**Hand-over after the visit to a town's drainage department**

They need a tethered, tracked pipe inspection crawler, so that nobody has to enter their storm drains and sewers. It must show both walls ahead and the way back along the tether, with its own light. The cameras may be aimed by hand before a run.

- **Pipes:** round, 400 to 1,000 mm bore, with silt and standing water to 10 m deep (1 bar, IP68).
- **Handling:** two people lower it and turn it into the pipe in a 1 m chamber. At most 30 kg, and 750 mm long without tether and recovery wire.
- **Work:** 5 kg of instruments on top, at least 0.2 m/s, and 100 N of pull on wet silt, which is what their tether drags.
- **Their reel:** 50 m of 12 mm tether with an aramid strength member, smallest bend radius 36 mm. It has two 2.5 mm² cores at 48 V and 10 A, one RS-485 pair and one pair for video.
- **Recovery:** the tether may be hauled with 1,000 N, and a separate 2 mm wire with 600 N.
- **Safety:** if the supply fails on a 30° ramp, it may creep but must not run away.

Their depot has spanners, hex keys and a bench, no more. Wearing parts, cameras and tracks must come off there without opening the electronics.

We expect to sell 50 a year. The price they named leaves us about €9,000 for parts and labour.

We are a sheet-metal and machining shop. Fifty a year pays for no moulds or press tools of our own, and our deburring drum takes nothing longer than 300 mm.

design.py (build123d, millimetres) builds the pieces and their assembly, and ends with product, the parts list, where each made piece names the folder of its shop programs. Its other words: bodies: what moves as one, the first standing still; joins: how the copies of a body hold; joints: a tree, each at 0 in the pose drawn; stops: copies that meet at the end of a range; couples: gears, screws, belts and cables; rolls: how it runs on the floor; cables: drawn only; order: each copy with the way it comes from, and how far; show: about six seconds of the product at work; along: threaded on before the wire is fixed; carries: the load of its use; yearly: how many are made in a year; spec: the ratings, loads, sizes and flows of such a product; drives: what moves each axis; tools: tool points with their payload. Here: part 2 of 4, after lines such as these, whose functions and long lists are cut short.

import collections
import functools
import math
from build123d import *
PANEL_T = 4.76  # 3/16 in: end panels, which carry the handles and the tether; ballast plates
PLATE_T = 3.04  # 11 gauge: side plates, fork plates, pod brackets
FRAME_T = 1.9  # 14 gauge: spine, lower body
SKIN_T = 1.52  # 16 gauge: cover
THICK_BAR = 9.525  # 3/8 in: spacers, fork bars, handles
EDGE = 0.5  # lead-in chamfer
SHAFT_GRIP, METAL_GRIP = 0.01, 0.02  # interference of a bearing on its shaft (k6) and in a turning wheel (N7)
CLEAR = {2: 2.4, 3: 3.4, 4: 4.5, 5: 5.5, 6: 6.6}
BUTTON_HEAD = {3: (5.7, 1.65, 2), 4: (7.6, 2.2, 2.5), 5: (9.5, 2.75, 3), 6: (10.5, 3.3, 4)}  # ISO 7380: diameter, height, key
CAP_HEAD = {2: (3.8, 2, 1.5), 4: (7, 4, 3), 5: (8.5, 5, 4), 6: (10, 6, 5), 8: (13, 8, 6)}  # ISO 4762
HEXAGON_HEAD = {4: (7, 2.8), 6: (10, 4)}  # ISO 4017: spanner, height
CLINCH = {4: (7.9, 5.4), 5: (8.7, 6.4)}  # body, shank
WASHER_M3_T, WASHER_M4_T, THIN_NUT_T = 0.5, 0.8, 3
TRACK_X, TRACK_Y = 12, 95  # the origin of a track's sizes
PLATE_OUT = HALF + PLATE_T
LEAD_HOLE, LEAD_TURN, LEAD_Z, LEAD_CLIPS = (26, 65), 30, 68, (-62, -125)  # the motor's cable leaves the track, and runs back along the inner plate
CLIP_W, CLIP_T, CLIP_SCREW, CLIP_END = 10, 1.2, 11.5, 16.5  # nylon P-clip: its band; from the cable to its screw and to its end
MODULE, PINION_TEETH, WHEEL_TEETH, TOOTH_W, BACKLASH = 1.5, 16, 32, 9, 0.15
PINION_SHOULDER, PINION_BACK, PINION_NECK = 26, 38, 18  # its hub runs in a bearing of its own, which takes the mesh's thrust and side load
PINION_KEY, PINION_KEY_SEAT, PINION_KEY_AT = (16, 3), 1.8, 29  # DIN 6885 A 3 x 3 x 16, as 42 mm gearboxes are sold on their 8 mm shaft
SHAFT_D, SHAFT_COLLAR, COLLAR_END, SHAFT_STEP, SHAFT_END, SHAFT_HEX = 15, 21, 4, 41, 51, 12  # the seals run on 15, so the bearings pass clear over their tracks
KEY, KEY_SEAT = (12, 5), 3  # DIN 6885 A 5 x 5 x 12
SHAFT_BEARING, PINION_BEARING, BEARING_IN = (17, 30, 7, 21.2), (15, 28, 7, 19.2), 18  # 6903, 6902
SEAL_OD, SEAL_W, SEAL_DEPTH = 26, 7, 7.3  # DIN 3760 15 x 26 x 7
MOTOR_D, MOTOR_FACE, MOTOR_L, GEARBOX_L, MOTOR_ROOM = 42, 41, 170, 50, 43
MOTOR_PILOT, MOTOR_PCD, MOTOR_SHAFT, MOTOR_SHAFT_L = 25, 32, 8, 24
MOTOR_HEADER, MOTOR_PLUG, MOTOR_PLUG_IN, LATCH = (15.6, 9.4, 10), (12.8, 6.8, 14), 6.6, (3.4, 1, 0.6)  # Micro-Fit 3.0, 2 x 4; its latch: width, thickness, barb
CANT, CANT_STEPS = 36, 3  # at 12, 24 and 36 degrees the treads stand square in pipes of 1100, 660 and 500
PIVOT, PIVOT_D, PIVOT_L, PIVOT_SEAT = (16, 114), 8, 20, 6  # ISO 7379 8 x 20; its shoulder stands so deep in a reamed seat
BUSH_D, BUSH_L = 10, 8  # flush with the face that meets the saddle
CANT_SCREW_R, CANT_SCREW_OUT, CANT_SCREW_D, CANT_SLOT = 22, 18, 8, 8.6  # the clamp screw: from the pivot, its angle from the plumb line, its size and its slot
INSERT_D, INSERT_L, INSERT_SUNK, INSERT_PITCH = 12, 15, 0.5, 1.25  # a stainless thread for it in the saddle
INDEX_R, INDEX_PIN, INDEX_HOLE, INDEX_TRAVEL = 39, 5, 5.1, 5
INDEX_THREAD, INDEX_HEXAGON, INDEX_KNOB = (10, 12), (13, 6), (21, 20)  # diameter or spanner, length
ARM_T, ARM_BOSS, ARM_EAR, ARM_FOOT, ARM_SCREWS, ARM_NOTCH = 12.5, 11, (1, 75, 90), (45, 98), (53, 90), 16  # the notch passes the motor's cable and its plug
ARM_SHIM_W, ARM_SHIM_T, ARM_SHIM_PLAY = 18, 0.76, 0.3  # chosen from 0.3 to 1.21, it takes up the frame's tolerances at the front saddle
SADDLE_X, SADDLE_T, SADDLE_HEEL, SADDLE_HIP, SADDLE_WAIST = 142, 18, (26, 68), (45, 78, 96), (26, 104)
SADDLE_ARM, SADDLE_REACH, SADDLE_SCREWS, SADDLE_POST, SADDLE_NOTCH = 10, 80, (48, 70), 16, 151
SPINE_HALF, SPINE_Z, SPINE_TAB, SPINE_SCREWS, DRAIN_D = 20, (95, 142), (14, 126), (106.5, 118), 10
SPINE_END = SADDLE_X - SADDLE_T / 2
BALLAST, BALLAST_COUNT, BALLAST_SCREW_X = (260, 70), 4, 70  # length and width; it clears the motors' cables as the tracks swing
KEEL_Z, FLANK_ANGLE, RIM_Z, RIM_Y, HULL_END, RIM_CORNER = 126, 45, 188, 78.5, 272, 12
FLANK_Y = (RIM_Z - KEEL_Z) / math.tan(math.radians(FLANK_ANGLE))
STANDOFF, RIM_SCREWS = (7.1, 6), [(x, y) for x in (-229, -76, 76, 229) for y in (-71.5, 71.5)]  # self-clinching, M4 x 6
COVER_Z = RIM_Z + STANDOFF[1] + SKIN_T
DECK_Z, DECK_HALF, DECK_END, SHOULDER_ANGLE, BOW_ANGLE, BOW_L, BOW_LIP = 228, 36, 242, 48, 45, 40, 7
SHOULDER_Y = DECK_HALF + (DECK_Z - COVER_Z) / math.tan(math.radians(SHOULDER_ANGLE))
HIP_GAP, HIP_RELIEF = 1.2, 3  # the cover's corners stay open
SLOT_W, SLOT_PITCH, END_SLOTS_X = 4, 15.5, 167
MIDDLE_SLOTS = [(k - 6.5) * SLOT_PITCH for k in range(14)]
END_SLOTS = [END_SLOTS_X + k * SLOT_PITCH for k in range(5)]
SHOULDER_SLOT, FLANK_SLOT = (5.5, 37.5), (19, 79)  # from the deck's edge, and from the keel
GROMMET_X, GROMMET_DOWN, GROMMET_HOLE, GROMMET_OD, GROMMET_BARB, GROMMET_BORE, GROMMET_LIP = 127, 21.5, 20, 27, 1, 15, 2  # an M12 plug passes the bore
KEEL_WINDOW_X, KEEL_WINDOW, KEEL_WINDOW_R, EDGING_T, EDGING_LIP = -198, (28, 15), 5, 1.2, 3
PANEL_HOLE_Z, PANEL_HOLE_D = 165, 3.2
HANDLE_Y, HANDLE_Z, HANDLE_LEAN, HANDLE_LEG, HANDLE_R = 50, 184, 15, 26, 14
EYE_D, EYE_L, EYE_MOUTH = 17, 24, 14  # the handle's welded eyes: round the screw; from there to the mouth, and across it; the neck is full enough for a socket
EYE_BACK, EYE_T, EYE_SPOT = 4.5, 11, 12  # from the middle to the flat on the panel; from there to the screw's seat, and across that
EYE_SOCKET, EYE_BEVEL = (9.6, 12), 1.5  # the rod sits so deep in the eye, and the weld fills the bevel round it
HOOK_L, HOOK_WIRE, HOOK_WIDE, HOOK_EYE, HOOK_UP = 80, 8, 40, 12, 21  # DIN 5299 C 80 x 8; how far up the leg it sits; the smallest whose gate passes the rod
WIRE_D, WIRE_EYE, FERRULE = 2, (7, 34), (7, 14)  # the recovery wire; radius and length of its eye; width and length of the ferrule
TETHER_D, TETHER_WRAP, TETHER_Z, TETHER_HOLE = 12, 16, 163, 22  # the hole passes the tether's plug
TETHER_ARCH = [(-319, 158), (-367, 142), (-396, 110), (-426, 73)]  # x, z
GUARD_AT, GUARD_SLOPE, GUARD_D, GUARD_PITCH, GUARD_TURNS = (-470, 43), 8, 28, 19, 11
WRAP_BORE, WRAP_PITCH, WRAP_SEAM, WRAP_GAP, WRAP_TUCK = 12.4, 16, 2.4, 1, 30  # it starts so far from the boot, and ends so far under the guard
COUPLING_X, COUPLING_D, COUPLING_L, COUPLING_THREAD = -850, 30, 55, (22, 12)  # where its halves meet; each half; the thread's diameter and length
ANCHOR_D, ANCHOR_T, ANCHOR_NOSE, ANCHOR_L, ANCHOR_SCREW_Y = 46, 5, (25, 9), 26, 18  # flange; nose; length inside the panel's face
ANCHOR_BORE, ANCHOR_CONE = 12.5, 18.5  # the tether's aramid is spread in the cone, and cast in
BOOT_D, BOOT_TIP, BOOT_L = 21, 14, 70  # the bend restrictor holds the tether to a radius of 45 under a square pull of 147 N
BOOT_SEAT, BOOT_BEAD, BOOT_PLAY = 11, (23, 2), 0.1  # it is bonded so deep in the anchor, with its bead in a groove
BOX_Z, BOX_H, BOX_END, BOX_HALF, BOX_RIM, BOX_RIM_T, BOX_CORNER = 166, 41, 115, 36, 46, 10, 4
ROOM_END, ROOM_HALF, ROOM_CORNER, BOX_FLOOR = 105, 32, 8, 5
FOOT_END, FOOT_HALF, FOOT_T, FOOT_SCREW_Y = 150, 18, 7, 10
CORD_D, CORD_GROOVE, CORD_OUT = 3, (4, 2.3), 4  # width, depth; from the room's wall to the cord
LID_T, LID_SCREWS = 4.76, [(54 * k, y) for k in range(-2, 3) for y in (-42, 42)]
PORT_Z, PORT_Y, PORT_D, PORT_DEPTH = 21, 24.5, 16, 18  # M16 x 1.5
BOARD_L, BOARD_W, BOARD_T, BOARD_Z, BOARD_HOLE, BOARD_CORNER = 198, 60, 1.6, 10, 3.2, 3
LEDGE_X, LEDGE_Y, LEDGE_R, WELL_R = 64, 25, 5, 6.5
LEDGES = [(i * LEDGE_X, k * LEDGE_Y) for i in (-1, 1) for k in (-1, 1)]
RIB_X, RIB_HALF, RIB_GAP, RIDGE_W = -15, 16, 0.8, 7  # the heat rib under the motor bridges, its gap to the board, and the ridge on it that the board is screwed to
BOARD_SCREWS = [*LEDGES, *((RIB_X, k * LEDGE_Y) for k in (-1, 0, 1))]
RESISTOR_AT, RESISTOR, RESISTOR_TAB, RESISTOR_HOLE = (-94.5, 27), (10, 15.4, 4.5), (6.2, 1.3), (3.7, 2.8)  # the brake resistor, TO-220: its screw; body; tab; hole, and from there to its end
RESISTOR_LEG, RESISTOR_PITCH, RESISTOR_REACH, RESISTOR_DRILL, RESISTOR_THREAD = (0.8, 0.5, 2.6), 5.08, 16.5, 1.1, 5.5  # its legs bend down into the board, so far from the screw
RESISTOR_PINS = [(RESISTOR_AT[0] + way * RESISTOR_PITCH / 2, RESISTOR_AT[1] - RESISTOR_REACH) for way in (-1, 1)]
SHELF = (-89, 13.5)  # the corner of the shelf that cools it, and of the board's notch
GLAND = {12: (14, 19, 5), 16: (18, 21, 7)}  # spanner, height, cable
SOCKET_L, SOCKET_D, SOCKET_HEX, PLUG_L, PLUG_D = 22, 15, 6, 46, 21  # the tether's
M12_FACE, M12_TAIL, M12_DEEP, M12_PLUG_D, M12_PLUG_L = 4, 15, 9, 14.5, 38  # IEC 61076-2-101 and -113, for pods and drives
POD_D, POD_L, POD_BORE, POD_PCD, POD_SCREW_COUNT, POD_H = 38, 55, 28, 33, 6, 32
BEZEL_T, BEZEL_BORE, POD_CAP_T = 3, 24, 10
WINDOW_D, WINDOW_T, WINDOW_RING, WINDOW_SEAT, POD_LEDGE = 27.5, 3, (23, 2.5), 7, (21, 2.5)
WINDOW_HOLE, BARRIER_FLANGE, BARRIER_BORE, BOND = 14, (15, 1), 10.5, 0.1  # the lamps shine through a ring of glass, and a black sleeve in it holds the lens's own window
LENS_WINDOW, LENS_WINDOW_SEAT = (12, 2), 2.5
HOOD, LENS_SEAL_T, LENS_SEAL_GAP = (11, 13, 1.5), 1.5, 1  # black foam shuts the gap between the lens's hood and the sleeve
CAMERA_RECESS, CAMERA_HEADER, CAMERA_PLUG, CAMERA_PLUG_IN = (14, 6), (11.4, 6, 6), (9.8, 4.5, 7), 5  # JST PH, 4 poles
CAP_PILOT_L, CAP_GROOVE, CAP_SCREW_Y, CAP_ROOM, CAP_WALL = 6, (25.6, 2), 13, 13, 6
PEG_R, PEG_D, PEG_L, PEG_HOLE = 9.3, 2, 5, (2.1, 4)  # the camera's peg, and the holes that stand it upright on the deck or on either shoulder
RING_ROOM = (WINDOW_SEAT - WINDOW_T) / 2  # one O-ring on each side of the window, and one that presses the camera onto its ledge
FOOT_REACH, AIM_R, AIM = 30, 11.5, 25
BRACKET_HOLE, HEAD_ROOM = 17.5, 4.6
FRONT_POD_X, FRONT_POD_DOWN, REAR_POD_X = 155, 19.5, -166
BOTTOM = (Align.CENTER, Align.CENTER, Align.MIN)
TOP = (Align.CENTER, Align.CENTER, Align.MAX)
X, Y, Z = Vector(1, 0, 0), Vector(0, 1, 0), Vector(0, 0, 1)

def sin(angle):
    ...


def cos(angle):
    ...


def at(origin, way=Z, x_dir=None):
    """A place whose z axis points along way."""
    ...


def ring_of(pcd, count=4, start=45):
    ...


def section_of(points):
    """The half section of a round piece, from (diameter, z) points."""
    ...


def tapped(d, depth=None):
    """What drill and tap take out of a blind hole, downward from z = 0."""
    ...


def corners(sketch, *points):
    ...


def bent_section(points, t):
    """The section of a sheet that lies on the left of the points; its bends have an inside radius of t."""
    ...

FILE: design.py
def bevel_gear(teeth, mate, hub, bore):
    """A straight bevel gear with its apex at the origin and a tooth gap on +x; hub: its outline from the toe's bore round to the heel."""
    cone, reach = math.degrees(math.atan2(teeth, mate)), MODULE * math.hypot(teeth, mate) / 2
    along, out, toe = Vector(sin(cone), 0, cos(cone)), Vector(cos(cone), 0, -sin(cone)), 1 - TOOTH_W / reach
    pitch = reach * math.tan(math.radians(cone))  # radius of the spur gear that matches the back cone
    involute = lambda r: math.tan(a := math.acos(min(1, pitch * cos(20) / r))) - a
    heights = [-1.25 * MODULE, -0.5 * MODULE, 0, 0.55 * MODULE, 1.2 * MODULE]
    angles = [(math.pi * MODULE + BACKLASH) / 4 / pitch + involute(pitch + h) - involute(pitch) for h in heights]
    flank = [(along * reach + out * ((pitch + h) * math.cos(a) - pitch), (pitch + h) * math.sin(a)) for h, a in zip(heights, angles)]
    rim = [(along * reach + out * (h * MODULE)) * k for k, h in ((1, -2.5), (1, 1), (toe, 1), (toe, -2.5))]
    with BuildPart() as gap:
        for k in (toe - 0.03, 1.03):
            with BuildSketch(Plane(along * (reach * k), out, along)):
                with BuildLine():
                    sides = [Spline(*[(p.dot(out) * k, way * y * k) for p, y in flank]) for way in (1, -1)]
                    Line(sides[0] @ 0, sides[1] @ 0)
                    Line(sides[0] @ 1, sides[1] @ 1)
                make_face()
        loft(ruled=True)
    with BuildPart() as gear:
        revolve(section_of([(hub[0][0], rim[3].Z), *hub, (hub[-1][0], rim[0].Z), *[(2 * p.X, p.Z) for p in rim]]), Axis.Z)
        with PolarLocations(0, teeth):
            add(gap.part, mode=Mode.SUBTRACT)
        extrude(bore, 2 * PINION_BACK, mode=Mode.SUBTRACT)
    return gear.part


def keyed_bore(d, key, depth):
    with BuildSketch() as bore:
        Circle(d / 2)
        Rectangle(d / 2 + depth, key, align=(Align.MIN, Align.CENTER))
    return bore.sketch


def make_bevel_wheel():
    hub = [(25, COLLAR_END), (0, COLLAR_END), (0, BEARING_IN), (SHAFT_COLLAR, BEARING_IN), (SHAFT_COLLAR, BEARING_IN - 0.7), (28, BEARING_IN - 0.7)]
    return bevel_gear(WHEEL_TEETH, PINION_TEETH, hub, keyed_bore(SHAFT_BEARING[0], KEY[1], 2.3))


def make_bevel_pinion():
    seat = PINION_BEARING[0] + SHAFT_GRIP
    hub = [(0, PINION_BACK), (seat - 2 * EDGE, PINION_BACK), (seat, PINION_BACK - EDGE), (seat, PINION_SHOULDER), (PINION_NECK, PINION_SHOULDER)]
    return bevel_gear(PINION_TEETH, WHEEL_TEETH, hub, keyed_bore(MOTOR_SHAFT, PINION_KEY[1], 1.4))


def plug_section(size):
    with BuildSketch() as section:
        Rectangle(*size[:2])
        chamfer(corners(section, (size[0], -size[1])), 1)
    return section.sketch


def header(size, plug, depth):
    """It stands on z = 0, and takes its plug so deep."""
    with BuildPart() as part:
        Box(*size, align=BOTTOM)
        with BuildSketch(Plane.XY.offset(size[2])):
            add(plug_section(plug))
        extrude(amount=-depth, mode=Mode.SUBTRACT)
    return part.part


def make_motor_plug():
    """Crimped on once the lead has passed the gland; its nose is z = 0, and its latch hooks behind the header's catch."""
    (w, t, barb), wall, (_, side, length) = LATCH, MOTOR_HEADER[1] / 2 + 0.1, MOTOR_PLUG
    arm, hook = wall + barb, MOTOR_PLUG_IN / 2
    with BuildPart() as plug:
        extrude(plug_section(MOTOR_PLUG), length)
        with BuildSketch(Plane.YZ):
            Polygon((arm + t, 0), (arm + t, length), (side / 2, length), (side / 2, length - 2 * t), (arm, length - 2 * t), (arm, hook), (wall, hook), (wall, hook - t), (arm, 0), align=None)
        extrude(amount=w / 2, both=True)
    return plug.part


def make_gear_motor():
    """The gearbox's face is z = 0 and the shaft points to +z."""
    with BuildPart() as motor:
        Cylinder(MOTOR_D / 2, GEARBOX_L, align=TOP)
        with Locations((0, 0, -GEARBOX_L)):
            Cylinder(MOTOR_D / 2 - 0.2, MOTOR_L - GEARBOX_L, align=TOP)
        chamfer(motor.edges().filter_by(GeomType.CIRCLE).group_by(Axis.Z)[0], 1.5)
        Cylinder(MOTOR_PILOT / 2, 2.5, align=BOTTOM)
        chamfer(motor.edges().sort_by(Axis.Z)[-1], EDGE)
        with Locations(*ring_of(MOTOR_PCD)):
            Hole(4 / 2, 8)
        Hole(MOTOR_SHAFT / 2 + 0.03, 10)
        with Locations((0, 0, -10)):
            Cylinder(MOTOR_SHAFT / 2 + 2.03, 2, align=BOTTOM, mode=Mode.SUBTRACT)
        with Locations(at(Z * -MOTOR_L, -Z)):
            add(header(MOTOR_HEADER, MOTOR_PLUG, MOTOR_PLUG_IN))
            with Locations((0, MOTOR_HEADER[1] / 2, MOTOR_HEADER[2])):
                Box(LATCH[0], 2 * LATCH[2], MOTOR_PLUG_IN / 2 - 0.1, align=TOP)
    return motor.part


def make_gear_motor_shaft():
    with BuildPart() as shaft:
        with Locations((0, 0, MOTOR_SHAFT_L)):
            Cylinder(MOTOR_SHAFT / 2, MOTOR_SHAFT_L + 10, align=TOP)
        chamfer(shaft.edges().group_by(Axis.Z)[-1], EDGE)
        with Locations((0, 0, -10)):
            Cylinder(MOTOR_SHAFT / 2 + 2, 2, align=BOTTOM)
        with BuildSketch(Plane((MOTOR_SHAFT / 2, 0, MOTOR_FACE - PINION_KEY_AT), Z, X)):
            SlotOverall(*PINION_KEY)
        extrude(amount=-PINION_KEY_SEAT, mode=Mode.SUBTRACT)
    return shaft.part


# ---------------------------------------------------------------- cant joint and spine

def flank_point(along, out=0):
    """(y, z) on the lower body's left flank: so far from the keel, and so far outside it."""
    return along * cos(FLANK_ANGLE) + out * sin(FLANK_ANGLE), KEEL_Z + along * sin(FLANK_ANGLE) - out * cos(FLANK_ANGLE)


def about_pivot(r, angle):
    """(y, z) so far from the left pivot, swung so far outward from the plumb line."""
    return PIVOT[0] + r * sin(angle), PIVOT[1] - r * cos(angle)


CANT_SCREW, INDEX_HOLES = about_pivot(CANT_SCREW_R, CANT_SCREW_OUT), [about_pivot(INDEX_R, CANT * k / CANT_STEPS) for k in range(CANT_STEPS + 1)]


def make_track_arm():
    """Drawn in the product's y and z, with its thickness about z = 0."""
    foot, play = TRACK_Y - PLATE_OUT, math.degrees((CANT_SLOT - CANT_SCREW_D) / 2 / CANT_SCREW_R)
    with BuildPart() as arm:
        with BuildSketch() as side:
            knee, shoulder = (foot - 16, ARM_FOOT[0]), (PIVOT[0] + ARM_BOSS, PIVOT[1] + ARM_BOSS)
            crown, ear = (PIVOT[0] - ARM_BOSS, shoulder[1]), ARM_EAR[:2]
            Polygon((foot, ARM_FOOT[0]), (foot, ARM_FOOT[1]), (shoulder[0], PIVOT[1]), shoulder, crown, ARM_EAR[::2], ear, knee, align=None)
            fillet(corners(side, shoulder, crown, ear, knee), 8)
            fillet(corners(side, (shoulder[0], PIVOT[1])), 5)
            with Locations(PIVOT):
                Circle(BUSH_D / 2, mode=Mode.SUBTRACT)
            SlotArc(CenterArc(PIVOT, CANT_SCREW_R, CANT_SCREW_OUT - 90 - CANT + play, CANT - 2 * play), CANT_SLOT, mode=Mode.SUBTRACT)  # its ends stop the cant
            with Locations(INDEX_HOLES[0]):
                Circle(INDEX_THREAD[0] / 2, mode=Mode.SUBTRACT)
            with Locations((foot, LEAD_Z)):
                SlotOverall(2 * ARM_NOTCH, ARM_NOTCH, mode=Mode.SUBTRACT)
        extrude(amount=ARM_T / 2, both=True)
        chamfer([e for e in arm.edges().filter_by(GeomType.CIRCLE) if e.is_closed and abs(e.arc_center.Y - PIVOT[1]) < 0.01], 0.3)
        with Locations(*[at((foot, z, 0), X) for z in ARM_SCREWS]):
            add(tapped(6), mode=Mode.SUBTRACT)
    return arm.part


def make_arm_shim():
    """Drawn in the product's y and z."""
    with BuildPart() as shim:
        with BuildSketch():
            SlotCenterPoint((Vector(PIVOT) + Vector(CANT_SCREW)) / 2, PIVOT, ARM_SHIM_W)
            for centre, d in ((PIVOT, PIVOT_D + ARM_SHIM_PLAY), (CANT_SCREW, CANT_SLOT)):
                with Locations(centre):
                    Circle(d / 2, mode=Mode.SUBTRACT)
        extrude(amount=ARM_SHIM_T / 2, both=True)
    return shim.part


SADDLE_SINK = (9.5, 11.5)


def make_saddle():
    """Drawn in the product's y and z; z = 0 is the face toward the spine."""
    armpit = (SADDLE_WAIST[0], flank_point((SADDLE_WAIST[0] - SADDLE_ARM * sin(FLANK_ANGLE)) / cos(FLANK_ANGLE), SADDLE_ARM)[1])
    notch = (SADDLE_NOTCH - KEEL_Z) / math.tan(math.radians(FLANK_ANGLE)), SADDLE_NOTCH
    with BuildPart() as saddle:
        with BuildSketch() as side:
            edge, root = [SADDLE_HEEL, SADDLE_HIP[:2], SADDLE_HIP[::2], SADDLE_WAIST, armpit, flank_point(SADDLE_REACH, SADDLE_ARM)], (SADDLE_POST, SADDLE_NOTCH)
            Polygon((0, SADDLE_HEEL[1]), *edge, flank_point(SADDLE_REACH), notch, root, (SADDLE_POST, BOX_Z), (0, BOX_Z), align=None)
            fillet(corners(side, *edge), 7)
            fillet(corners(side, root, notch), 5)
            with Locations(CANT_SCREW):
                Circle(INSERT_D / 2, mode=Mode.SUBTRACT)
            with Locations(*INDEX_HOLES):
                Circle(INDEX_HOLE / 2, mode=Mode.SUBTRACT)
            mirror(about=Plane.YZ)
        extrude(amount=SADDLE_T)
        with Locations(*[(way * PIVOT[0], PIVOT[1], SADDLE_T) for way in (-1, 1)]):
            CounterBoreHole(6 / 2, PIVOT_D / 2, PIVOT_SEAT)
            CounterSinkHole(6 / 2, PIVOT_D / 2 + 0.3, counter_sink_angle=90)
        with Locations(*[(0, z, SADDLE_T) for z in SPINE_SCREWS]):
            CounterBoreHole(CLEAR[5] / 2, SADDLE_SINK[0] / 2, SADDLE_SINK[1])
        with Locations(*[at((way * FOOT_SCREW_Y, BOX_Z, SADDLE_T / 2), Y) for way in (-1, 1)]):
            add(tapped(5), mode=Mode.SUBTRACT)
        with Locations(*[at((way * y, z, SADDLE_T / 2), (-way * sin(FLANK_ANGLE), cos(FLANK_ANGLE), 0), Z) for y, z in map(flank_point, SADDLE_SCREWS) for way in (-1, 1)]):
            Hole(5 / 2, SADDLE_ARM)
    return saddle.part


def make_spine():
    low, high = SPINE_Z
    with BuildPart() as spine:
        with BuildSketch(Plane.YZ):
            add(bent_section([(-SPINE_HALF, high), (-SPINE_HALF, low), (SPINE_HALF, low), (SPINE_HALF, high)], FRAME_T))
        extrude(amount=SPINE_END - 3 * FRAME_T, both=True)
        with BuildSketch(Plane.XZ):
            add(bent_section([(-SPINE_END, SPINE_TAB[1]), (-SPINE_END, low), (SPINE_END, low), (SPINE_END, SPINE_TAB[1])], FRAME_T))
        extrude(amount=SPINE_TAB[0], both=True)
        with Locations(*[at((way * SPINE_END, 0, z), X * way) for z in SPINE_SCREWS for way in (-1, 1)]):
            Hole(CLINCH[5][1] / 2, FRAME_T)
        with Locations(*[(k * SPINE_END * 0.75, 0, low) for k in (-1, 0, 1)]):
            Hole(DRAIN_D / 2)
        with Locations(*[(way * BALLAST_SCREW_X, 0, low) for way in (-1, 1)]):
            Hole(CLINCH[5][1] / 2)
    return spine.part


def make_ballast_plate():
    """The spine drains through it."""
    with BuildPart() as plate:
        with BuildSketch():
            RectangleRounded(*BALLAST, 5)
            with Locations(*[(k * SPINE_END * 0.75, 0) for k in (-1, 0, 1)]):
                Circle(DRAIN_D / 2, mode=Mode.SUBTRACT)
            with Locations(*[(way * BALLAST_SCREW_X, 0) for way in (-1, 1)]):
                Circle(CLEAR[5] / 2, mode=Mode.SUBTRACT)
        extrude(amount=PANEL_T)
    return plate.part


# ---------------------------------------------------------------- hull

def flank(way):
    """The outside of a flank: x as the product's, y up from the keel on the left side (way = 1) and down on the right."""
    return Plane((0, 0, KEEL_Z), X, (0, -way * sin(FLANK_ANGLE), cos(FLANK_ANGLE)))


def shoulder(way):
    """The outside of a shoulder: way * y runs down from the deck's edge, z points out."""
    return Plane((0, way * DECK_HALF, DECK_Z), X, (0, way * sin(SHOULDER_ANGLE), cos(SHOULDER_ANGLE)))


def rim_corners():
    with BuildSketch() as cuts:
        with Locations(*[(i * HULL_END, k * RIM_Y) for i in (-1, 1) for k in (-1, 1)]):
            RegularPolygon(RIM_CORNER, 4)
    return cuts.sketch


def keel_window(out=0):
    """On a flank; the motor cables rise through it."""
    with BuildSketch() as window:
        with Locations((KEEL_WINDOW_X, 0)):
            RectangleRounded(KEEL_WINDOW[0] + 2 * out, 2 * (KEEL_WINDOW[1] + out), KEEL_WINDOW_R + out)
    return window.sketch


@functools.cache
def make_lower_body():
    with BuildPart() as body:
        with BuildSketch(Plane.YZ):
            add(bent_section([(-RIM_Y, RIM_Z), (-FLANK_Y, RIM_Z), (0, KEEL_Z), (FLANK_Y, RIM_Z), (RIM_Y, RIM_Z)], FRAME_T))
        extrude(amount=HULL_END, both=True)
        with BuildSketch(flank(1)):
            with Locations(*[(x, sum(FLANK_SLOT) / 2) for x in (*MIDDLE_SLOTS, *END_SLOTS, *[-x for x in END_SLOTS])]):
                SlotOverall(FLANK_SLOT[1] - FLANK_SLOT[0], SLOT_W, rotation=90)
            with Locations(*[(way * SADDLE_X, s) for way in (-1, 1) for s in SADDLE_SCREWS]):
                Circle(CLEAR[5] / 2)
            with Locations((-SADDLE_X, 0), (SADDLE_X, 0)):  # the saddles' posts rise through the keel
                RectangleRounded(SADDLE_T + 1, 2 * ((SADDLE_NOTCH - KEEL_Z) / sin(FLANK_ANGLE) + 3), 0.8)
            add(keel_window())
        cuts = extrude(amount=2 * FRAME_T, both=True, mode=Mode.SUBTRACT)
        mirror(cuts, Plane.XZ, mode=Mode.SUBTRACT)
        with BuildSketch(Plane.XY.offset(RIM_Z)):
            add(rim_corners())
            with Locations(*RIM_SCREWS):
                Circle(STANDOFF[0] / 2)
        extrude(amount=FRAME_T, mode=Mode.SUBTRACT)
    return body.part


def make_keel_edging():
    """A rubber channel on the window's edge."""
    with BuildPart() as edging:
        with BuildSketch(flank(1).offset(-EDGING_T)):
            add(keel_window(EDGING_LIP))
            add(keel_window(-EDGING_T), mode=Mode.SUBTRACT)
        extrude(amount=FRAME_T + 2 * EDGING_T)
        split(bisect_by=Plane.XZ, keep=Keep.BOTTOM)
        mirror(about=Plane.XZ)
        add(make_lower_body(), mode=Mode.SUBTRACT)
    return edging.part


def end_panel(holes):
    """Drawn in the product's y and z."""
    with BuildPart() as panel:
        with BuildSketch() as flat:
            Polygon((0, KEEL_Z), (FLANK_Y, RIM_Z), (FLANK_Y, RIM_Z + FRAME_T), (-FLANK_Y, RIM_Z + FRAME_T), (-FLANK_Y, RIM_Z), align=None)
            fillet(corners(flat, (0, KEEL_Z)), 2 * FRAME_T)
            for y, z, d in [(-HANDLE_Y, HANDLE_Z, 6), (HANDLE_Y, HANDLE_Z, 6), *holes]:
                with Locations((y, z)):
                    Circle(d / 2, mode=Mode.SUBTRACT)
        extrude(amount=PANEL_T)
    return panel.part


def make_front_panel():
    return end_panel([(0, PANEL_HOLE_Z, PANEL_HOLE_D)])


def make_rear_panel():
    return end_panel([(0, TETHER_Z, TETHER_HOLE), *[(way * ANCHOR_SCREW_Y, TETHER_Z, 5) for way in (-1, 1)]])


def make_cover():
    end, slope = DECK_END - HIP_RELIEF, sin(SHOULDER_ANGLE) / math.tan(math.radians(BOW_ANGLE))
    bow = Plane((DECK_END, 0, DECK_Z), Y, (sin(BOW_ANGLE), 0, cos(BOW_ANGLE)))
    spread = sin(BOW_ANGLE) / math.tan(math.radians(SHOULDER_ANGLE))
    foot, knee = [(DECK_END + s * cos(BOW_ANGLE), DECK_Z - s * sin(BOW_ANGLE)) for s in (BOW_L - HIP_RELIEF, BOW_L)]
    with BuildPart() as flap:  # one sloping end, with its upright lip
        with BuildSketch(Plane.XZ):
            add(bent_section([foot, (DECK_END, DECK_Z), (end, DECK_Z)], SKIN_T))
        extrude(amount=DECK_HALF - HIP_RELIEF, both=True)
        with BuildSketch(bow):
            wing = [(DECK_HALF + s * spread - HIP_GAP * math.hypot(1, spread), -s) for s in (HIP_RELIEF, BOW_L - HIP_RELIEF)]
            Polygon(*wing[::-1], *[(-x, y) for x, y in wing], align=None)
        extrude(amount=-SKIN_T)
        with BuildSketch(Plane.XZ):
            add(bent_section([(knee[0], knee[1] - BOW_LIP), knee, foot], SKIN_T))
        extrude(amount=wing[1][0], both=True)
    with BuildPart() as cover:
        with BuildSketch(Plane.YZ):
            add(bent_section([(RIM_Y, COVER_Z), (SHOULDER_Y, COVER_Z), (DECK_HALF, DECK_Z), (-DECK_HALF, DECK_Z), (-SHOULDER_Y, COVER_Z), (-RIM_Y, COVER_Z)], SKIN_T))
        extrude(amount=HULL_END - 1, both=True)
        with BuildSketch(shoulder(1)):  # the hips
            hip = [(DECK_END + s * slope - HIP_GAP * math.hypot(1, slope), s) for s in (HIP_RELIEF, BOW_L + BOW_LIP)]
            Polygon((end, -DECK_HALF), (hip[1][0], -DECK_HALF), *hip[::-1], (end, HIP_RELIEF), align=None)
            mirror(about=Plane.YZ)
        hips = extrude(amount=DECK_HALF, both=True, mode=Mode.SUBTRACT)
        with BuildSketch(shoulder(1)):
            with Locations(*[(x, sum(SHOULDER_SLOT) / 2) for x in (*MIDDLE_SLOTS, *END_SLOTS[2:], *[-x for x in END_SLOTS])]):
                SlotOverall(SHOULDER_SLOT[1] - SHOULDER_SLOT[0], SLOT_W, rotation=90)
            with Locations((-GROMMET_X, GROMMET_DOWN), (GROMMET_X, GROMMET_DOWN)):
                Circle(GROMMET_HOLE / 2)
            with Locations(*[(FRONT_POD_X + FOOT_REACH, FRONT_POD_DOWN + way * AIM_R) for way in (-1, 1)]):
                Circle(CLINCH[4][1] / 2)
        cuts = extrude(amount=-SKIN_T, mode=Mode.SUBTRACT)
        mirror([hips, cuts], Plane.XZ, mode=Mode.SUBTRACT)
        add(flap.part)
        mirror(flap.part, Plane.YZ)
        with BuildSketch(Plane.XY.offset(COVER_Z)):
            add(rim_corners())
            with Locations(*RIM_SCREWS):
                Circle(CLEAR[4] / 2)
        extrude(amount=-SKIN_T, mode=Mode.SUBTRACT)
        with Locations(*[(REAR_POD_X - FOOT_REACH, way * AIM_R, DECK_Z) for way in (-1, 1)]):
            Hole(CLINCH[4][1] / 2, SKIN_T)
    return cover.part


def make_handle():
    """Its ends are z = 0."""
    top = HANDLE_LEG + HANDLE_R
    with BuildPart() as handle:
        with BuildLine() as path:
            FilletPolyline((0, HANDLE_Y, 0), (0, HANDLE_Y, top), (0, -HANDLE_Y, top), (0, -HANDLE_Y, 0), radius=HANDLE_R)
        with BuildSketch(Plane((0, HANDLE_Y, 0))):
            Circle(THICK_BAR / 2)
        sweep(path=path.wire())
    return handle.part


EYE_FLOOR, EYE_AXIS = EYE_L - EYE_SOCKET[1], Vector(cos(HANDLE_LEAN), 0, sin(HANDLE_LEAN))  # the socket's floor; the way of the screw
EYE_OUTSIDE, EYE_INSIDE = [(EYE_MOUTH, EYE_L), (EYE_D, 0)], [(EYE_SOCKET[0] + 2 * EYE_BEVEL, EYE_L), (EYE_SOCKET[0], EYE_L - EYE_BEVEL), (EYE_SOCKET[0], EYE_FLOOR)]


def make_handle_eye():
    """About the middle of its round end; the rod enters along z, and is TIG welded all round the mouth."""
    with BuildPart() as eye:
        Sphere(EYE_D / 2, arc_size2=0, align=None)
        revolve(section_of([(0, 0), (0, EYE_FLOOR), *EYE_INSIDE[::-1], *EYE_OUTSIDE]), Axis.Z)
        split(bisect_by=Plane(EYE_AXIS * -EYE_BACK, Y, EYE_AXIS))
        with Locations(at(EYE_AXIS * (EYE_T - EYE_BACK), EYE_AXIS)):
            Cylinder(EYE_SPOT / 2, EYE_D, align=BOTTOM, mode=Mode.SUBTRACT)
            Hole(CLEAR[6] / 2)
    return eye.part


ANCHOR_PILOT, ANCHOR_END = TETHER_HOLE - 0.3, ANCHOR_T + ANCHOR_NOSE[1]  # in a laser-cut hole
ANCHOR_BACK = [(ANCHOR_PILOT - 2 * EDGE, -ANCHOR_L), (ANCHOR_PILOT, EDGE - ANCHOR_L), (ANCHOR_PILOT, 0), (ANCHOR_D, 0), (ANCHOR_D, ANCHOR_T - EDGE)]
ANCHOR_FRONT = [(ANCHOR_NOSE[0] - 2 * EDGE, ANCHOR_END), (ANCHOR_NOSE[0], ANCHOR_END - EDGE), (ANCHOR_NOSE[0], ANCHOR_T), (ANCHOR_D - 2 * EDGE, ANCHOR_T), ANCHOR_BACK[-1]]
ANCHOR_SOCKET, BOOT_ROOT = [(ANCHOR_CONE, -ANCHOR_L), (ANCHOR_BORE, 0)], ANCHOR_END - BOOT_SEAT
BEAD_AT = BOOT_ROOT + EDGE
ANCHOR_MOUTH = [(BOOT_D + 2, ANCHOR_END), (BOOT_D, ANCHOR_END - 1), (BOOT_D, BOOT_ROOT), (ANCHOR_BORE, BOOT_ROOT)]


def make_tether_anchor():
    """The rear panel's outer face is z = 0; a pull along +z wedges the cast cone tighter."""
    with BuildPart() as anchor:
        revolve(section_of([*ANCHOR_BACK[:-1], *ANCHOR_FRONT[::-1], *ANCHOR_MOUTH, *ANCHOR_SOCKET[::-1]]), Axis.Z)
        with Locations((0, 0, BEAD_AT)):
            Cylinder(BOOT_BEAD[0] / 2, BOOT_BEAD[1], align=BOTTOM, mode=Mode.SUBTRACT)
        with Locations((ANCHOR_SCREW_Y, 0), (-ANCHOR_SCREW_Y, 0)):
            Hole(CLEAR[5] / 2)
    return anchor.part


def make_anchor_resin():
    with BuildPart() as resin:
        revolve(section_of([*ANCHOR_SOCKET, (TETHER_D, 0), (TETHER_D, -ANCHOR_L)]), Axis.Z)
    return resin.part


# ---------------------------------------------------------------- electronics housing

def room_outline(out=0):
    with BuildSketch() as outline:
        RectangleRounded(2 * (ROOM_END + out), 2 * (ROOM_HALF + out), ROOM_CORNER + out)
    return outline.sketch


PORTS = [(way, k * PORT_Y) for way in (-1, 1) for k in (-1, 0, 1)]  # end, y

def make_housing():
    """Its underside is z = 0."""
    with BuildPart() as box:
        with BuildSketch():
            RectangleRounded(2 * BOX_END, 2 * BOX_HALF, 1)
        extrude(amount=BOX_H)
        with BuildSketch(Plane.XY.offset(BOX_H)):
            RectangleRounded(2 * BOX_END, 2 * BOX_RIM, BOX_CORNER)
            with Locations(*LID_SCREWS):
                Circle(4 / 2, mode=Mode.SUBTRACT)
        extrude(amount=-BOX_RIM_T)
        with BuildSketch() as feet:
            RectangleRounded(2 * FOOT_END, 2 * FOOT_HALF, BOX_CORNER)
            Rectangle(2 * BOX_END, 2 * BOX_HALF - 2)
            fillet(corners(feet, *[(i * BOX_END, k * FOOT_HALF) for i in (-1, 1) for k in (-1, 1)]), 9)
            with Locations(*[(i * SADDLE_X, k * FOOT_SCREW_Y) for i in (-1, 1) for k in (-1, 1)]):
                Circle(CLEAR[5] / 2, mode=Mode.SUBTRACT)
        extrude(amount=FOOT_T)
        with BuildSketch(Plane.XY.offset(BOARD_Z)):
            add(room_outline())
        extrude(amount=BOX_H, mode=Mode.SUBTRACT)
        with BuildSketch(Plane.XY.offset(BOARD_Z)) as well:  # round the four ledges and the ridge that carry the board
            add(room_outline())
            with Locations(*[(x, math.copysign(ROOM_HALF, y)) for x, y in LEDGES]):
                SlotCenterToCenter(2 * (ROOM_HALF - LEDGE_Y), 2 * LEDGE_R, rotation=90, mode=Mode.SUBTRACT)
            with Locations((RIB_X, 0)):
                Rectangle(RIDGE_W, 2 * BOX_HALF, mode=Mode.SUBTRACT)
            sides = [x + way * half for x, half in ((-LEDGE_X, LEDGE_R), (RIB_X, RIDGE_W / 2), (LEDGE_X, LEDGE_R)) for way in (-1, 1)]
            fillet(corners(well, *[(x, way * ROOM_HALF) for x in sides for way in (-1, 1)]), WELL_R)
        extrude(amount=-RIB_GAP, mode=Mode.SUBTRACT)
        with BuildSketch(Plane.XY.offset(BOARD_Z)) as deep:  # on both sides of the rib that cools the drivers, and round the brake resistor's shelf
            add(well.sketch_local)
            with Locations((RIB_X, 0)):
                Rectangle(2 * RIB_HALF, 2 * BOX_HALF, mode=Mode.SUBTRACT)
            with Locations(SHELF):
                Rectangle(BOX_END, BOX_HALF, align=(Align.MAX, Align.MIN), mode=Mode.SUBTRACT)
            fillet(corners(deep, *[(RIB_X + i * RIB_HALF, k * ROOM_HALF) for i in (-1, 1) for k in (-1, 1)], (SHELF[0], ROOM_HALF), (-ROOM_END, SHELF[1])), WELL_R)
        extrude(amount=BOX_FLOOR - BOARD_Z, mode=Mode.SUBTRACT)
        with BuildSketch(Plane.XY.offset(BOX_H)):
            add(room_outline(CORD_OUT + CORD_GROOVE[0] / 2))
            add(room_outline(CORD_OUT - CORD_GROOVE[0] / 2), mode=Mode.SUBTRACT)
        extrude(amount=-CORD_GROOVE[1], mode=Mode.SUBTRACT)
        with Locations(*[(x, y, BOARD_Z) for x, y in BOARD_SCREWS]):
            add(tapped(3), mode=Mode.SUBTRACT)
        with Locations((*RESISTOR_AT, BOARD_Z - RIB_GAP)):
            add(tapped(3, RESISTOR_THREAD), mode=Mode.SUBTRACT)
        with Locations(*[at((way * BOX_END, y, PORT_Z), X * way) for way, y in PORTS]):
            add(tapped(PORT_D, PORT_DEPTH), mode=Mode.SUBTRACT)
    return box.part


def make_housing_lid():
    with BuildPart() as lid:
        with BuildSketch():
            RectangleRounded(2 * BOX_END, 2 * BOX_RIM, BOX_CORNER)
            with Locations(*LID_SCREWS):
                Circle(CLEAR[4] / 2, mode=Mode.SUBTRACT)
            Circle(8 / 2, mode=Mode.SUBTRACT)  # test port, M8 x 1
        extrude(amount=LID_T)
    return lid.part


def make_lid_seal():
    with BuildPart() as seal:
        with BuildSketch(Plane.YZ):
            with Locations((ROOM_HALF + CORD_OUT, 0)):
                Circle(CORD_D / 2)
        sweep(path=room_outline(CORD_OUT).wire())
    return seal.part


def board_outline():
    """Notched round the brake resistor."""
    l, w, (x, y) = BOARD_L / 2, BOARD_W / 2, SHELF
    with BuildSketch() as outline:
        Polygon((-l, -w), (l, -w), (l, w), (x, w), (x, y), (-l, y), align=None)
        fillet(corners(outline, (-l, -w), (l, -w), (l, w)), BOARD_CORNER)
        fillet(corners(outline, (x, w), (x, y), (-l, y)), 1)
    return outline.sketch


def make_controller_board():
    with BuildPart() as board:
        extrude(board_outline(), BOARD_T)
        with Locations(*BOARD_SCREWS):
            Hole(BOARD_HOLE / 2)
        with Locations(*RESISTOR_PINS):
            Hole(RESISTOR_DRILL / 2)
    return board.part


def make_brake_resistor():
    """About its screw, lying on its tab."""
    (w, length, h), (tab, tab_t), (hole, end), (leg_w, leg_t, leg_z) = RESISTOR, RESISTOR_TAB, RESISTOR_HOLE, RESISTOR_LEG
    corner = (Align.CENTER, Align.MIN, Align.MIN)
    with BuildPart() as resistor:
        with Locations((0, end - length)):
            Box(w, length, tab_t, align=corner)
            Box(w, length - tab, h, align=corner)
        Hole(hole / 2)
        with BuildSketch(*[Plane.YZ.offset(way * RESISTOR_PITCH / 2) for way in (-1, 1)]):
            add(bent_section([(end - length, leg_z + leg_t), (-RESISTOR_REACH - leg_t / 2, leg_z + leg_t), (-RESISTOR_REACH - leg_t / 2, 0)], leg_t))
        extrude(amount=leg_w / 2, both=True)
    return resistor.part


def make_strip(size):
    with BuildPart() as pad:
        Box(*size, align=BOTTOM)
    return pad.part


# ---------------------------------------------------------------- camera pods

POD_SCREWS, POD_STOP, WINDOW_AT = ring_of(POD_PCD, POD_SCREW_COUNT, 90), POD_L - WINDOW_SEAT - POD_LEDGE[1], POD_L - WINDOW_SEAT + RING_ROOM
POD_REAR = [(POD_BORE + 1, 0), (POD_BORE, 1.2), (POD_BORE, POD_STOP), (POD_LEDGE[0], POD_STOP)]
POD_FRONT = [(POD_BORE + 0.6, POD_L), (POD_BORE, POD_L - 0.3), (POD_BORE, POD_L - WINDOW_SEAT), (POD_LEDGE[0], POD_L - WINDOW_SEAT)]
POD_OUTSIDE = [(POD_D - 0.8, 0), (POD_D, 0.4), (POD_D, POD_L - 0.4), (POD_D - 0.8, POD_L)]


def make_pod_body():
    """Its rear face is z = 0, and it looks along +z."""
    with BuildPart() as body:
        revolve(section_of([*POD_OUTSIDE, *POD_FRONT, *POD_REAR[::-1]]), Axis.Z)
        with Locations(at(Z * POD_L), at((0, 0, 0), -Z)):
            with Locations(*POD_SCREWS):
                add(tapped(2), mode=Mode.SUBTRACT)
    return body.part


BEZEL_OUTSIDE = [(POD_D - 0.8, BEZEL_T), (POD_D, BEZEL_T - 0.4), (POD_D, 0)]
BEZEL_INSIDE = [(BEZEL_BORE + 3, BEZEL_T), (BEZEL_BORE, BEZEL_T - 1.5), (BEZEL_BORE, 0)]


def make_pod_bezel():
    with BuildPart() as bezel:
        revolve(section_of([*BEZEL_OUTSIDE[::-1], *BEZEL_INSIDE]), Axis.Z)
        with Locations(*POD_SCREWS):
            Hole(CLEAR[2] / 2)
    return bezel.part


BARRIER_D, BARRIER_L = WINDOW_HOLE - BOND, WINDOW_T + BARRIER_FLANGE[1]
BARRIER_OUTSIDE = [(BARRIER_D - 0.6, 0), (BARRIER_D, 0.3), (BARRIER_D, WINDOW_T), (BARRIER_FLANGE[0], WINDOW_T), (BARRIER_FLANGE[0], BARRIER_L)]
BARRIER_INSIDE = [(LENS_WINDOW[0] + BOND + 0.6, BARRIER_L), (LENS_WINDOW[0] + BOND, BARRIER_L - 0.3), (LENS_WINDOW[0] + BOND, BARRIER_L - LENS_WINDOW_SEAT), (BARRIER_BORE, BARRIER_L - LENS_WINDOW_SEAT)]


def make_light_barrier():
    """The window's inner face is z = 0. It is bonded with epoxy; the water's pressure seats its flange on the ring, and the small window on its shoulder."""
    with BuildPart() as barrier:
        revolve(section_of([*BARRIER_OUTSIDE, *BARRIER_INSIDE, (BARRIER_BORE, 0)]), Axis.Z)
    return barrier.part


CAP_PILOT, CAP_GROOVE_AT = POD_BORE - 0.1, 2
CAP_OUTSIDE = [(CAP_PILOT - 2 * EDGE, CAP_PILOT_L), (CAP_PILOT, CAP_PILOT_L - EDGE), (CAP_PILOT, 0), (POD_D - 0.8, 0), (POD_D, -0.4), (POD_D, -POD_CAP_T)]
PEG_HOLES = [(PEG_R * sin(k * SHOULDER_ANGLE), PEG_R * cos(k * SHOULDER_ANGLE)) for k in (-1, 0, 1)]
CAP_INSIDE = [(CAP_ROOM + 2 * EDGE, CAP_PILOT_L), (CAP_ROOM, CAP_PILOT_L - EDGE), (CAP_ROOM, CAP_WALL - POD_CAP_T)]


def make_pod_cap():
    """In the pod body's coordinates."""
    with BuildPart() as cap:
        revolve(section_of([(12, -POD_CAP_T), *CAP_OUTSIDE[::-1], *CAP_INSIDE, (12, CAP_WALL - POD_CAP_T)]), Axis.Z)
        with BuildSketch(Plane.XY.offset(CAP_GROOVE_AT)):
            Circle(POD_D / 2)
            Circle(CAP_GROOVE[0] / 2, mode=Mode.SUBTRACT)
        extrude(amount=CAP_GROOVE[1], mode=Mode.SUBTRACT)
        with Locations(*POD_SCREWS):
            Hole(CLEAR[2] / 2)
        with Locations(*[at((way * CAP_SCREW_Y, 0, -POD_CAP_T), -Z) for way in (-1, 1)]):
            add(tapped(3), mode=Mode.SUBTRACT)
        with Locations(*[(x, y, CAP_PILOT_L) for x, y in PEG_HOLES]):
            Hole(PEG_HOLE[0] / 2, PEG_HOLE[1])
    return cap.part


def make_pod_bracket():
    """The foot's underside is z = 0 and the back of the upright is x = 0."""
    with BuildPart() as bracket:
        with BuildSketch(Plane.XZ):
            add(bent_section([(0, POD_H), (0, 0), (FOOT_REACH, 0)], PLATE_T))
        extrude(amount=POD_D / 2, both=True)
        with Locations((FOOT_REACH, 0, 0), at((0, 0, POD_H), X)):
            Cylinder(POD_D / 2, PLATE_T, align=BOTTOM)
        with BuildSketch():
            for middle in (90, 270):
                SlotArc(CenterArc((FOOT_REACH, 0), AIM_R, middle - AIM, 2 * AIM), CLEAR[4])
        extrude(amount=PLATE_T, mode=Mode.SUBTRACT)
        with BuildSketch(Plane((0, 0, POD_H), Y, X)):
            Circle(BRACKET_HOLE / 2)
            with Locations((CAP_SCREW_Y, 0), (-CAP_SCREW_Y, 0)):
                Circle(CLEAR[3] / 2)
            for x, y in POD_SCREWS:  # room for the heads of the cap's screws
                if y > 0:
                    SlotCenterPoint((1.2 * x, 1.2 * y), (x, y), HEAD_ROOM)
                else:
                    with Locations((x, y)):
                        Circle(HEAD_ROOM / 2)
        extrude(amount=PLATE_T, mode=Mode.SUBTRACT)
    return bracket.part


CAMERA_BACK = CAP_PILOT_L + RING_ROOM
CAMERA_SOCKET = at(Z * (CAMERA_BACK + CAMERA_RECESS[1]), -Z)


def make_camera():
    """A board camera in a barrel, with a ring of lamps round its lens and a header in its back; the peg marks its top."""
    (bore, hood, h), (recess, deep), lens = HOOD, CAMERA_RECESS, POD_LEDGE[0] - 0.4
    face = WINDOW_AT - LENS_SEAL_GAP - h
    with BuildPart() as camera:
        revolve(section_of([(0, CAMERA_BACK + deep), (recess, CAMERA_BACK + deep), (recess, CAMERA_BACK), (POD_BORE - 0.2, CAMERA_BACK), (POD_BORE - 0.2, POD_STOP), (lens, POD_STOP), (lens, face),
                            (hood, face), (hood, face + h), (bore, face + h), (8, face), (0, face + 0.8)]), Axis.Z)
        with Locations(*[(x, y, face) for x, y in ring_of(17, 8)]):
            Box(2, 2, 0.8, align=BOTTOM)
        with Locations((0, PEG_R, CAMERA_BACK)):
            Cylinder(PEG_D / 2, PEG_L, align=TOP)
        with Locations(CAMERA_SOCKET):
            add(header(CAMERA_HEADER, CAMERA_PLUG, CAMERA_PLUG_IN))
    return camera.part


def make_camera_plug():
    """Crimped on once the lead has passed the gland; its nose is z = 0."""
    with BuildPart() as plug:
        extrude(plug_section(CAMERA_PLUG), CAMERA_PLUG[2])
    return plug.part


# ---------------------------------------------------------------- standard parts

def sleeve(bore, outside, length):
    with BuildPart() as part:
        Cylinder(outside / 2, length, align=BOTTOM)
        if bore:
            Hole(bore / 2)
    return part.part


def make_washer(bore, outside, t):
    return sleeve(bore, outside, t)


def make_window():
    return sleeve(WINDOW_HOLE, WINDOW_D, WINDOW_T)


def hexagon(across, height):
    with BuildPart() as part:
        with BuildSketch():
            RegularPolygon(across / 2, 6, major_radius=False)
        extrude(amount=height)
    return part.part


def socket_screw(d, length, head, key):
    """head: its outline from the shank to the top's edge."""
    top = head[-1][1]
    with BuildPart() as screw:
        revolve(section_of([(0, -length), (0.8 * d, -length), (d, 0.1 * d - length), *head, (0, top)]), Axis.Z)
        with Locations((0, 0, top - 0.7 * key)):
            add(hexagon(key, key), mode=Mode.SUBTRACT)
    return screw.part


def make_button_screw(d, length):
    across, height, key = BUTTON_HEAD[d]
    with BuildPart() as screw:
        with BuildSketch(Plane.XZ):
            with BuildLine():
                Polyline((0.62 * key, height), (0, height), (0, -length), (0.4 * d, -length), (d / 2, 0.1 * d - length), (d / 2, 0), (across / 2, 0), (across / 2, 0.15 * height))
                RadiusArc((across / 2, 0.15 * height), (0.62 * key, height), -0.55 * across)
            make_face()
        revolve(axis=Axis.Z)
        with Locations((0, 0, 0.35 * height)):
            add(hexagon(key, height), mode=Mode.SUBTRACT)
    return screw.part


def make_cap_screw(d, length):
    across, height, key = CAP_HEAD[d]
    return socket_screw(d, length, [(d, 0), (across, 0), (across, 0.9 * height), (0.9 * across, height)], key)


def make_countersunk_screw(length):
    return socket_screw(4, length, [(4, -2.48), (8.96, 0)], 2.5)


def make_pivot_screw():
    return socket_screw(6, 11, [(6, -2.6), (4.6, -2.6), (4.6, 0), (PIVOT_D - 0.02, 0), (PIVOT_D - 0.02, PIVOT_L), (13, PIVOT_L), (13, PIVOT_L + 5), (12, PIVOT_L + 5.5)], 4)


def make_index_body():
    """Its hexagon seats on z = 0."""
    with BuildPart() as body:
        Cylinder(INDEX_THREAD[0] / 2, INDEX_THREAD[1], align=TOP)
        chamfer(body.edges().group_by(Axis.Z)[0], EDGE)
        add(hexagon(*INDEX_HEXAGON))
        Hole(INDEX_PIN / 2 + 0.03)
    return body.part


def make_index_pin():
    """Sprung out, with its knob."""
    tip, low, (d, h) = -INDEX_THREAD[1] - INDEX_TRAVEL, INDEX_HEXAGON[1] + 0.3, INDEX_KNOB
    with BuildPart() as pin:
        revolve(section_of([(0, tip), (INDEX_PIN - 2 * EDGE, tip), (INDEX_PIN, tip + EDGE), (INDEX_PIN, low), (0.6 * d, low), (0.6 * d, low + 0.4 * h), (d, low + 0.6 * h), (d, low + h), (0, low + h)]), Axis.Z)
        fillet(pin.edges().filter_by(GeomType.CIRCLE).sort_by(Axis.Z)[-1], 0.25 * h)
    return pin.part


def make_cable_clip():
    """Shut, on z = 0; the cable runs along y, and the screw stands toward +x."""
    bore = GLAND[16][2]
    with BuildPart() as clip:
        with BuildSketch(Plane.XZ):
            Rectangle(CLIP_END, 2 * CLIP_T, align=(Align.MIN, Align.MIN))
            with Locations((0, CLIP_T + bore / 2)):
                Circle(bore / 2 + CLIP_T)
                Circle(bore / 2, mode=Mode.SUBTRACT)
        extrude(amount=CLIP_W / 2, both=True)
        fillet(clip.edges().filter_by(Axis.Z).group_by(Axis.X)[-1], 0.4 * CLIP_W)
        with Locations((CLIP_SCREW, 0)):
            Hole(4.4 / 2)
    return clip.part


def make_test_plug():
    return socket_screw(8, 8, [(8, 0), (12, 0), (12, 2.5), (11, 3)], 4)


def make_hexagon_screw(d, length):
    with BuildPart() as screw:
        add(hexagon(*HEXAGON_HEAD[d]))
        Cylinder(d / 2, length, align=TOP)
    return screw.part


def make_thin_nut():
    with BuildPart() as nut:
        add(hexagon(10, THIN_NUT_T))
        Hole(3)
    return nut.part


def make_dome_nut():
    with BuildPart() as nut:
        Cylinder(4.75, 12, align=BOTTOM)
        fillet(nut.edges().sort_by(Axis.Z)[-1], 4.5)
        add(hexagon(10, 4.8))
        Hole(3, 7.2)
    return nut.part


def make_clinch_nut(d):
    body, shank = CLINCH[d]
    with BuildPart() as nut:
        revolve(section_of([(d, -0.9), (shank, -0.9), (shank, 0), (body, 0), (body, 2), (d, 2)]), Axis.Z)
    return nut.part


def race(size, play):
    d, w = size[3], size[2]
    return [(d + 2 * play, 0), *[(across + 2 * play, w / 2 + way * (1.5 - play / 2)) for across, way in ((d, -1), (d - 1.6, -1), (d - 1.6, 1), (d, 1))], (d + 2 * play, w)]


def make_bearing_inner(size):
    with BuildPart() as ring:
        revolve(section_of([(size[0], 0), *race(size, 0), (size[0], size[2])]), Axis.Z)
    return ring.part


def make_bearing_outer(size):
    """With its balls and seals."""
    with BuildPart() as ring:
        revolve(section_of([*race(size, 0.05), (size[1], size[2]), (size[1], 0)]), Axis.Z)
        chamfer([*ring.faces().sort_by(Axis.Z)[0].edges(), *ring.faces().sort_by(Axis.Z)[-1].edges()], 0.3)
    return ring.part


def make_o_ring(bore, cord):
    with BuildPart() as ring:
        Torus((bore + cord) / 2, cord / 2)
    return ring.part


def make_lip_seal(d, outside):
    """Its open side faces +z."""
    with BuildPart() as seal:
        revolve(section_of([(outside - 0.8, 0), (outside, 0.7), (outside, SEAL_W - 0.7), (outside - 0.8, SEAL_W), (outside - 3, SEAL_W), (outside - 3, 2), (d + 4.2, 2), (d + 4.2, 4), (d + 5.6, 4.6),
                            (d + 4.2, 6.6), (d + 3.2, 6.6), (d, 5), (d + 2.8, 2), (d + 3, 0)]), Axis.Z)
    return seal.part


def make_key(size):
    with BuildPart() as key:
        with BuildSketch():
            SlotOverall(*size)
        extrude(amount=size[1])
    return key.part


def make_pivot_bush():
    with BuildPart() as bush:
        revolve(section_of([(PIVOT_D, -BUSH_L), (BUSH_D - 1, -BUSH_L), (BUSH_D, 0.8 - BUSH_L), (BUSH_D, 0), (PIVOT_D, 0)]), Axis.Z)
    return bush.part


def make_thread_insert():
    with BuildPart() as insert:
        revolve(section_of([(CANT_SCREW_D, -INSERT_L), (INSERT_D - 1.5, -INSERT_L), (INSERT_D, 1 - INSERT_L), (INSERT_D, 0), (CANT_SCREW_D, 0)]), Axis.Z)
    return insert.part


def make_grommet(panel):
    """The panel's outer face is z = 0."""
    with BuildPart() as grommet:
        Cylinder(GROMMET_OD / 2, GROMMET_LIP, align=BOTTOM)
        with Locations((0, 0, -panel)):
            Cylinder(GROMMET_HOLE / 2 + GROMMET_BARB, GROMMET_LIP, align=TOP)
        fillet(grommet.edges().filter_by(GeomType.CIRCLE), 0.4 * GROMMET_LIP)
        Cylinder(GROMMET_HOLE / 2, panel, align=TOP)
        Hole(GROMMET_BORE / 2)
    return grommet.part


def make_gland(d):
    spanner, height, cable = GLAND[d]
    with BuildPart() as gland:
        Cylinder(0.48 * spanner, height, align=BOTTOM)
        fillet(gland.edges().sort_by(Axis.Z)[-1], 0.22 * spanner)
        add(hexagon(spanner, 4.6))
        with Locations((0, 0, 6)):
            add(hexagon(spanner, 0.35 * height))
        Cylinder(d / 2, 6, align=TOP)
        Hole(cable / 2)
    return gland.part


def make_tether_socket():
    with BuildPart() as socket:
        add(hexagon(19, SOCKET_HEX))
        Cylinder(SOCKET_D / 2, SOCKET_L, align=BOTTOM)
        Cylinder(PORT_D / 2, 10, align=TOP)
        with Locations((0, 0, -10)):
            Hole(5, 1)
    return socket.part


def make_tether_plug():
    """Moulded onto the tether; its locking sleeve screws onto the socket."""
    deep = SOCKET_L - SOCKET_HEX - 2
    with BuildPart() as plug:
        revolve(section_of([(SOCKET_D, 0), (PLUG_D, 0), (PLUG_D, 24), (17, 26), (15, PLUG_L), (TETHER_D, PLUG_L), (TETHER_D, PLUG_L - 12), (0, PLUG_L - 12), (0, deep), (SOCKET_D, deep)]), Axis.Z)
    return plug.part


def make_coupling_half(male):
    """The halves meet on z = 0, and the tether leaves toward +z."""
    (d, deep), nut, back, end = COUPLING_THREAD, 0.4 * COUPLING_L, 0.7 * COUPLING_L, -1 if male else 1
    with BuildPart() as half:
        revolve(section_of([(0, end * deep), (d, end * deep), (d, 0), (COUPLING_D - 2, 0), (COUPLING_D, 1), (COUPLING_D, nut - 1), (COUPLING_D - 2, nut), (d, nut), (d, back), (d + 4, back), (d + 4, COUPLING_L - 6),
                            (TETHER_WRAP + 3, COUPLING_L), (TETHER_WRAP, COUPLING_L), (TETHER_WRAP, back), (0, back)]), Axis.Z)
    return half.part


def make_m12_socket():
    """Its flange seals on z = 0; the leads leave its hollow tail."""
    with BuildPart() as socket:
        add(hexagon(19, M12_FACE))
        Cylinder(PORT_D / 2, M12_TAIL, align=TOP)
        with Locations((0, 0, M12_FACE)):
            Hole(12 / 2, M12_DEEP)
        with Locations(at((0, 0, -M12_TAIL), -Z)):
            Hole(5, 6)
    return socket.part


def make_m12_plug(lead):
    """Moulded onto its lead, and keyed; its screw seats on z = 0."""
    with BuildPart() as plug:
        revolve(section_of([(0, 1 - M12_DEEP), (12, 1 - M12_DEEP), (12, 0), (M12_PLUG_D, 0), (M12_PLUG_D, 9), (13, 9), (13, 24), (lead + 3, M12_PLUG_L), (lead, M12_PLUG_L),
                            (lead, M12_PLUG_L - 12), (0, M12_PLUG_L - 12)]), Axis.Z)
    return plug.part


HOOK_BIG, HOOK_SMALL = (HOOK_WIDE - HOOK_WIRE) / 2, (HOOK_EYE + HOOK_WIRE) / 2
HOOK_SPAN = HOOK_L - HOOK_WIRE - HOOK_BIG - HOOK_SMALL


def make_snap_hook():
    """Shut; the middle of its wide end is the origin, and the wire pulls toward +x."""
    turn = math.degrees(math.acos((HOOK_BIG - HOOK_SMALL) / HOOK_SPAN))
    with BuildPart() as hook:
        with BuildLine() as path:
            wide, narrow = CenterArc((0, 0), HOOK_BIG, turn, 360 - 2 * turn), CenterArc((HOOK_SPAN, 0), HOOK_SMALL, -turn, 2 * turn)
            Line(wide @ 1, narrow @ 0)
            Line(narrow @ 1, wide @ 0)
        with BuildSketch(Plane(wide @ 0, z_dir=wide % 0)):
            Circle(HOOK_WIRE / 2)
        sweep(path=path.wire())
    return hook.part


def make_ferrule():
    """Pressed on both parts of the wire, along z."""
    with BuildPart() as ferrule:
        with BuildSketch():
            SlotOverall(FERRULE[0], FERRULE[0] - WIRE_D)
            SlotOverall(2 * WIRE_D + 0.2, WIRE_D + 0.2, mode=Mode.SUBTRACT)
        extrude(amount=FERRULE[1])
    return ferrule.part


PANEL_OUT = HULL_END + PANEL_T
ANCHOR = at((-PANEL_OUT, 0, TETHER_Z), -X)
GUARD = at((GUARD_AT[0], 0, GUARD_AT[1]), (-cos(GUARD_SLOPE), 0, -sin(GUARD_SLOPE)))


def tether_arch():
    """From the anchor down to the guard."""
    with BuildLine(mode=Mode.PRIVATE) as arch:
        Spline(*[(x, 0, z) for x, z in ((-PANEL_OUT - ANCHOR_END, TETHER_Z), *TETHER_ARCH, GUARD_AT)], tangents=(-X, Plane(GUARD).z_dir))
    return arch.edge()


def make_bend_restrictor():
    """A tapered boot on the tether, as it lies."""
    path, root, (bead, width), count = tether_arch(), BOOT_D - BOOT_PLAY, BOOT_BEAD, 5
    places = [(Plane(path @ share, Y, path % share), k / count) for k in range(count + 1) for share in [k / count * BOOT_L / path.length]]
    with BuildPart() as boot:
        for diameters, mode in (((root, BOOT_TIP), Mode.ADD), ((TETHER_D + BOOT_PLAY,) * 2, Mode.SUBTRACT)):
            for place, share in places:
                with BuildSketch(place):
                    Circle((diameters[0] + (diameters[1] - diameters[0]) * share) / 2)
            loft(mode=mode)
        foot = [(root, BOOT_ROOT), (root, BEAD_AT), (bead - BOOT_PLAY, BEAD_AT + width / 2), (bead - BOOT_PLAY, BEAD_AT + width), (root, BEAD_AT + width), (root, ANCHOR_END)]
        revolve(ANCHOR * section_of([(TETHER_D + BOOT_PLAY, BOOT_ROOT), *foot, (TETHER_D + BOOT_PLAY, ANCHOR_END)]), Axis(ANCHOR))
    return boot.part


def make_spiral_wrap():
    """Wound against chafing round the tether's arch behind the boot, where it lies; each turn of its seam is a slanted ring."""
    path = tether_arch()
    path = path.trim(path.position_at((BOOT_L + WRAP_GAP) / path.length), path @ 1)
    turns = round(path.length / WRAP_PITCH)
    with BuildPart() as wrap:
        with BuildSketch(Plane(path @ 0, Y, path % 0)):
            Circle(TETHER_WRAP / 2)
            Circle(WRAP_BORE / 2, mode=Mode.SUBTRACT)
        sweep(path=path)
        extrude(wrap.faces().sort_by(Axis.X)[0], WRAP_TUCK)
        for k in range(1, turns):
            with Locations(at(path @ (k / turns), path % (k / turns), Y) * Rot(15, 0, 90)):
                Torus(TETHER_WRAP / 2 + 0.4, WRAP_SEAM / 2, mode=Mode.SUBTRACT)
    return wrap.part


def make_spiral_guard():
    """Wound tight round the tether and the end of its wrap, along z."""
    length, r = GUARD_PITCH * GUARD_TURNS, GUARD_D / 2
    with BuildPart() as seam:
        with BuildSketch(Plane.XZ):
            Polygon((r - 3, -0.6), (r + 0.5, -2), (r + 0.5, 2), (r - 3, 0.6), align=None)
        sweep(path=Edge.make_helix(GUARD_PITCH, GUARD_PITCH, r), is_frenet=True)
    with BuildPart() as guard:
        add(sleeve(TETHER_WRAP, GUARD_D, length))
        for k in range(GUARD_TURNS - 1):
            add(Pos(Z=(k + 0.5) * GUARD_PITCH) * seam.part, mode=Mode.SUBTRACT)
    return guard.part


# ---------------------------------------------------------------- where the copies go, and in which order

PLACES, BODIES = collections.defaultdict(list), collections.defaultdict(list, hull=[])
GROUPS, JOINS, JOINTS, STOPS, COUPLES, DRIVES, CABLES = [], [], [], [], [], [], []


def last(piece, back=0):
    """The name of the copy that was entered last."""
    return f"{piece}-{len(PLACES[piece]) - back}"
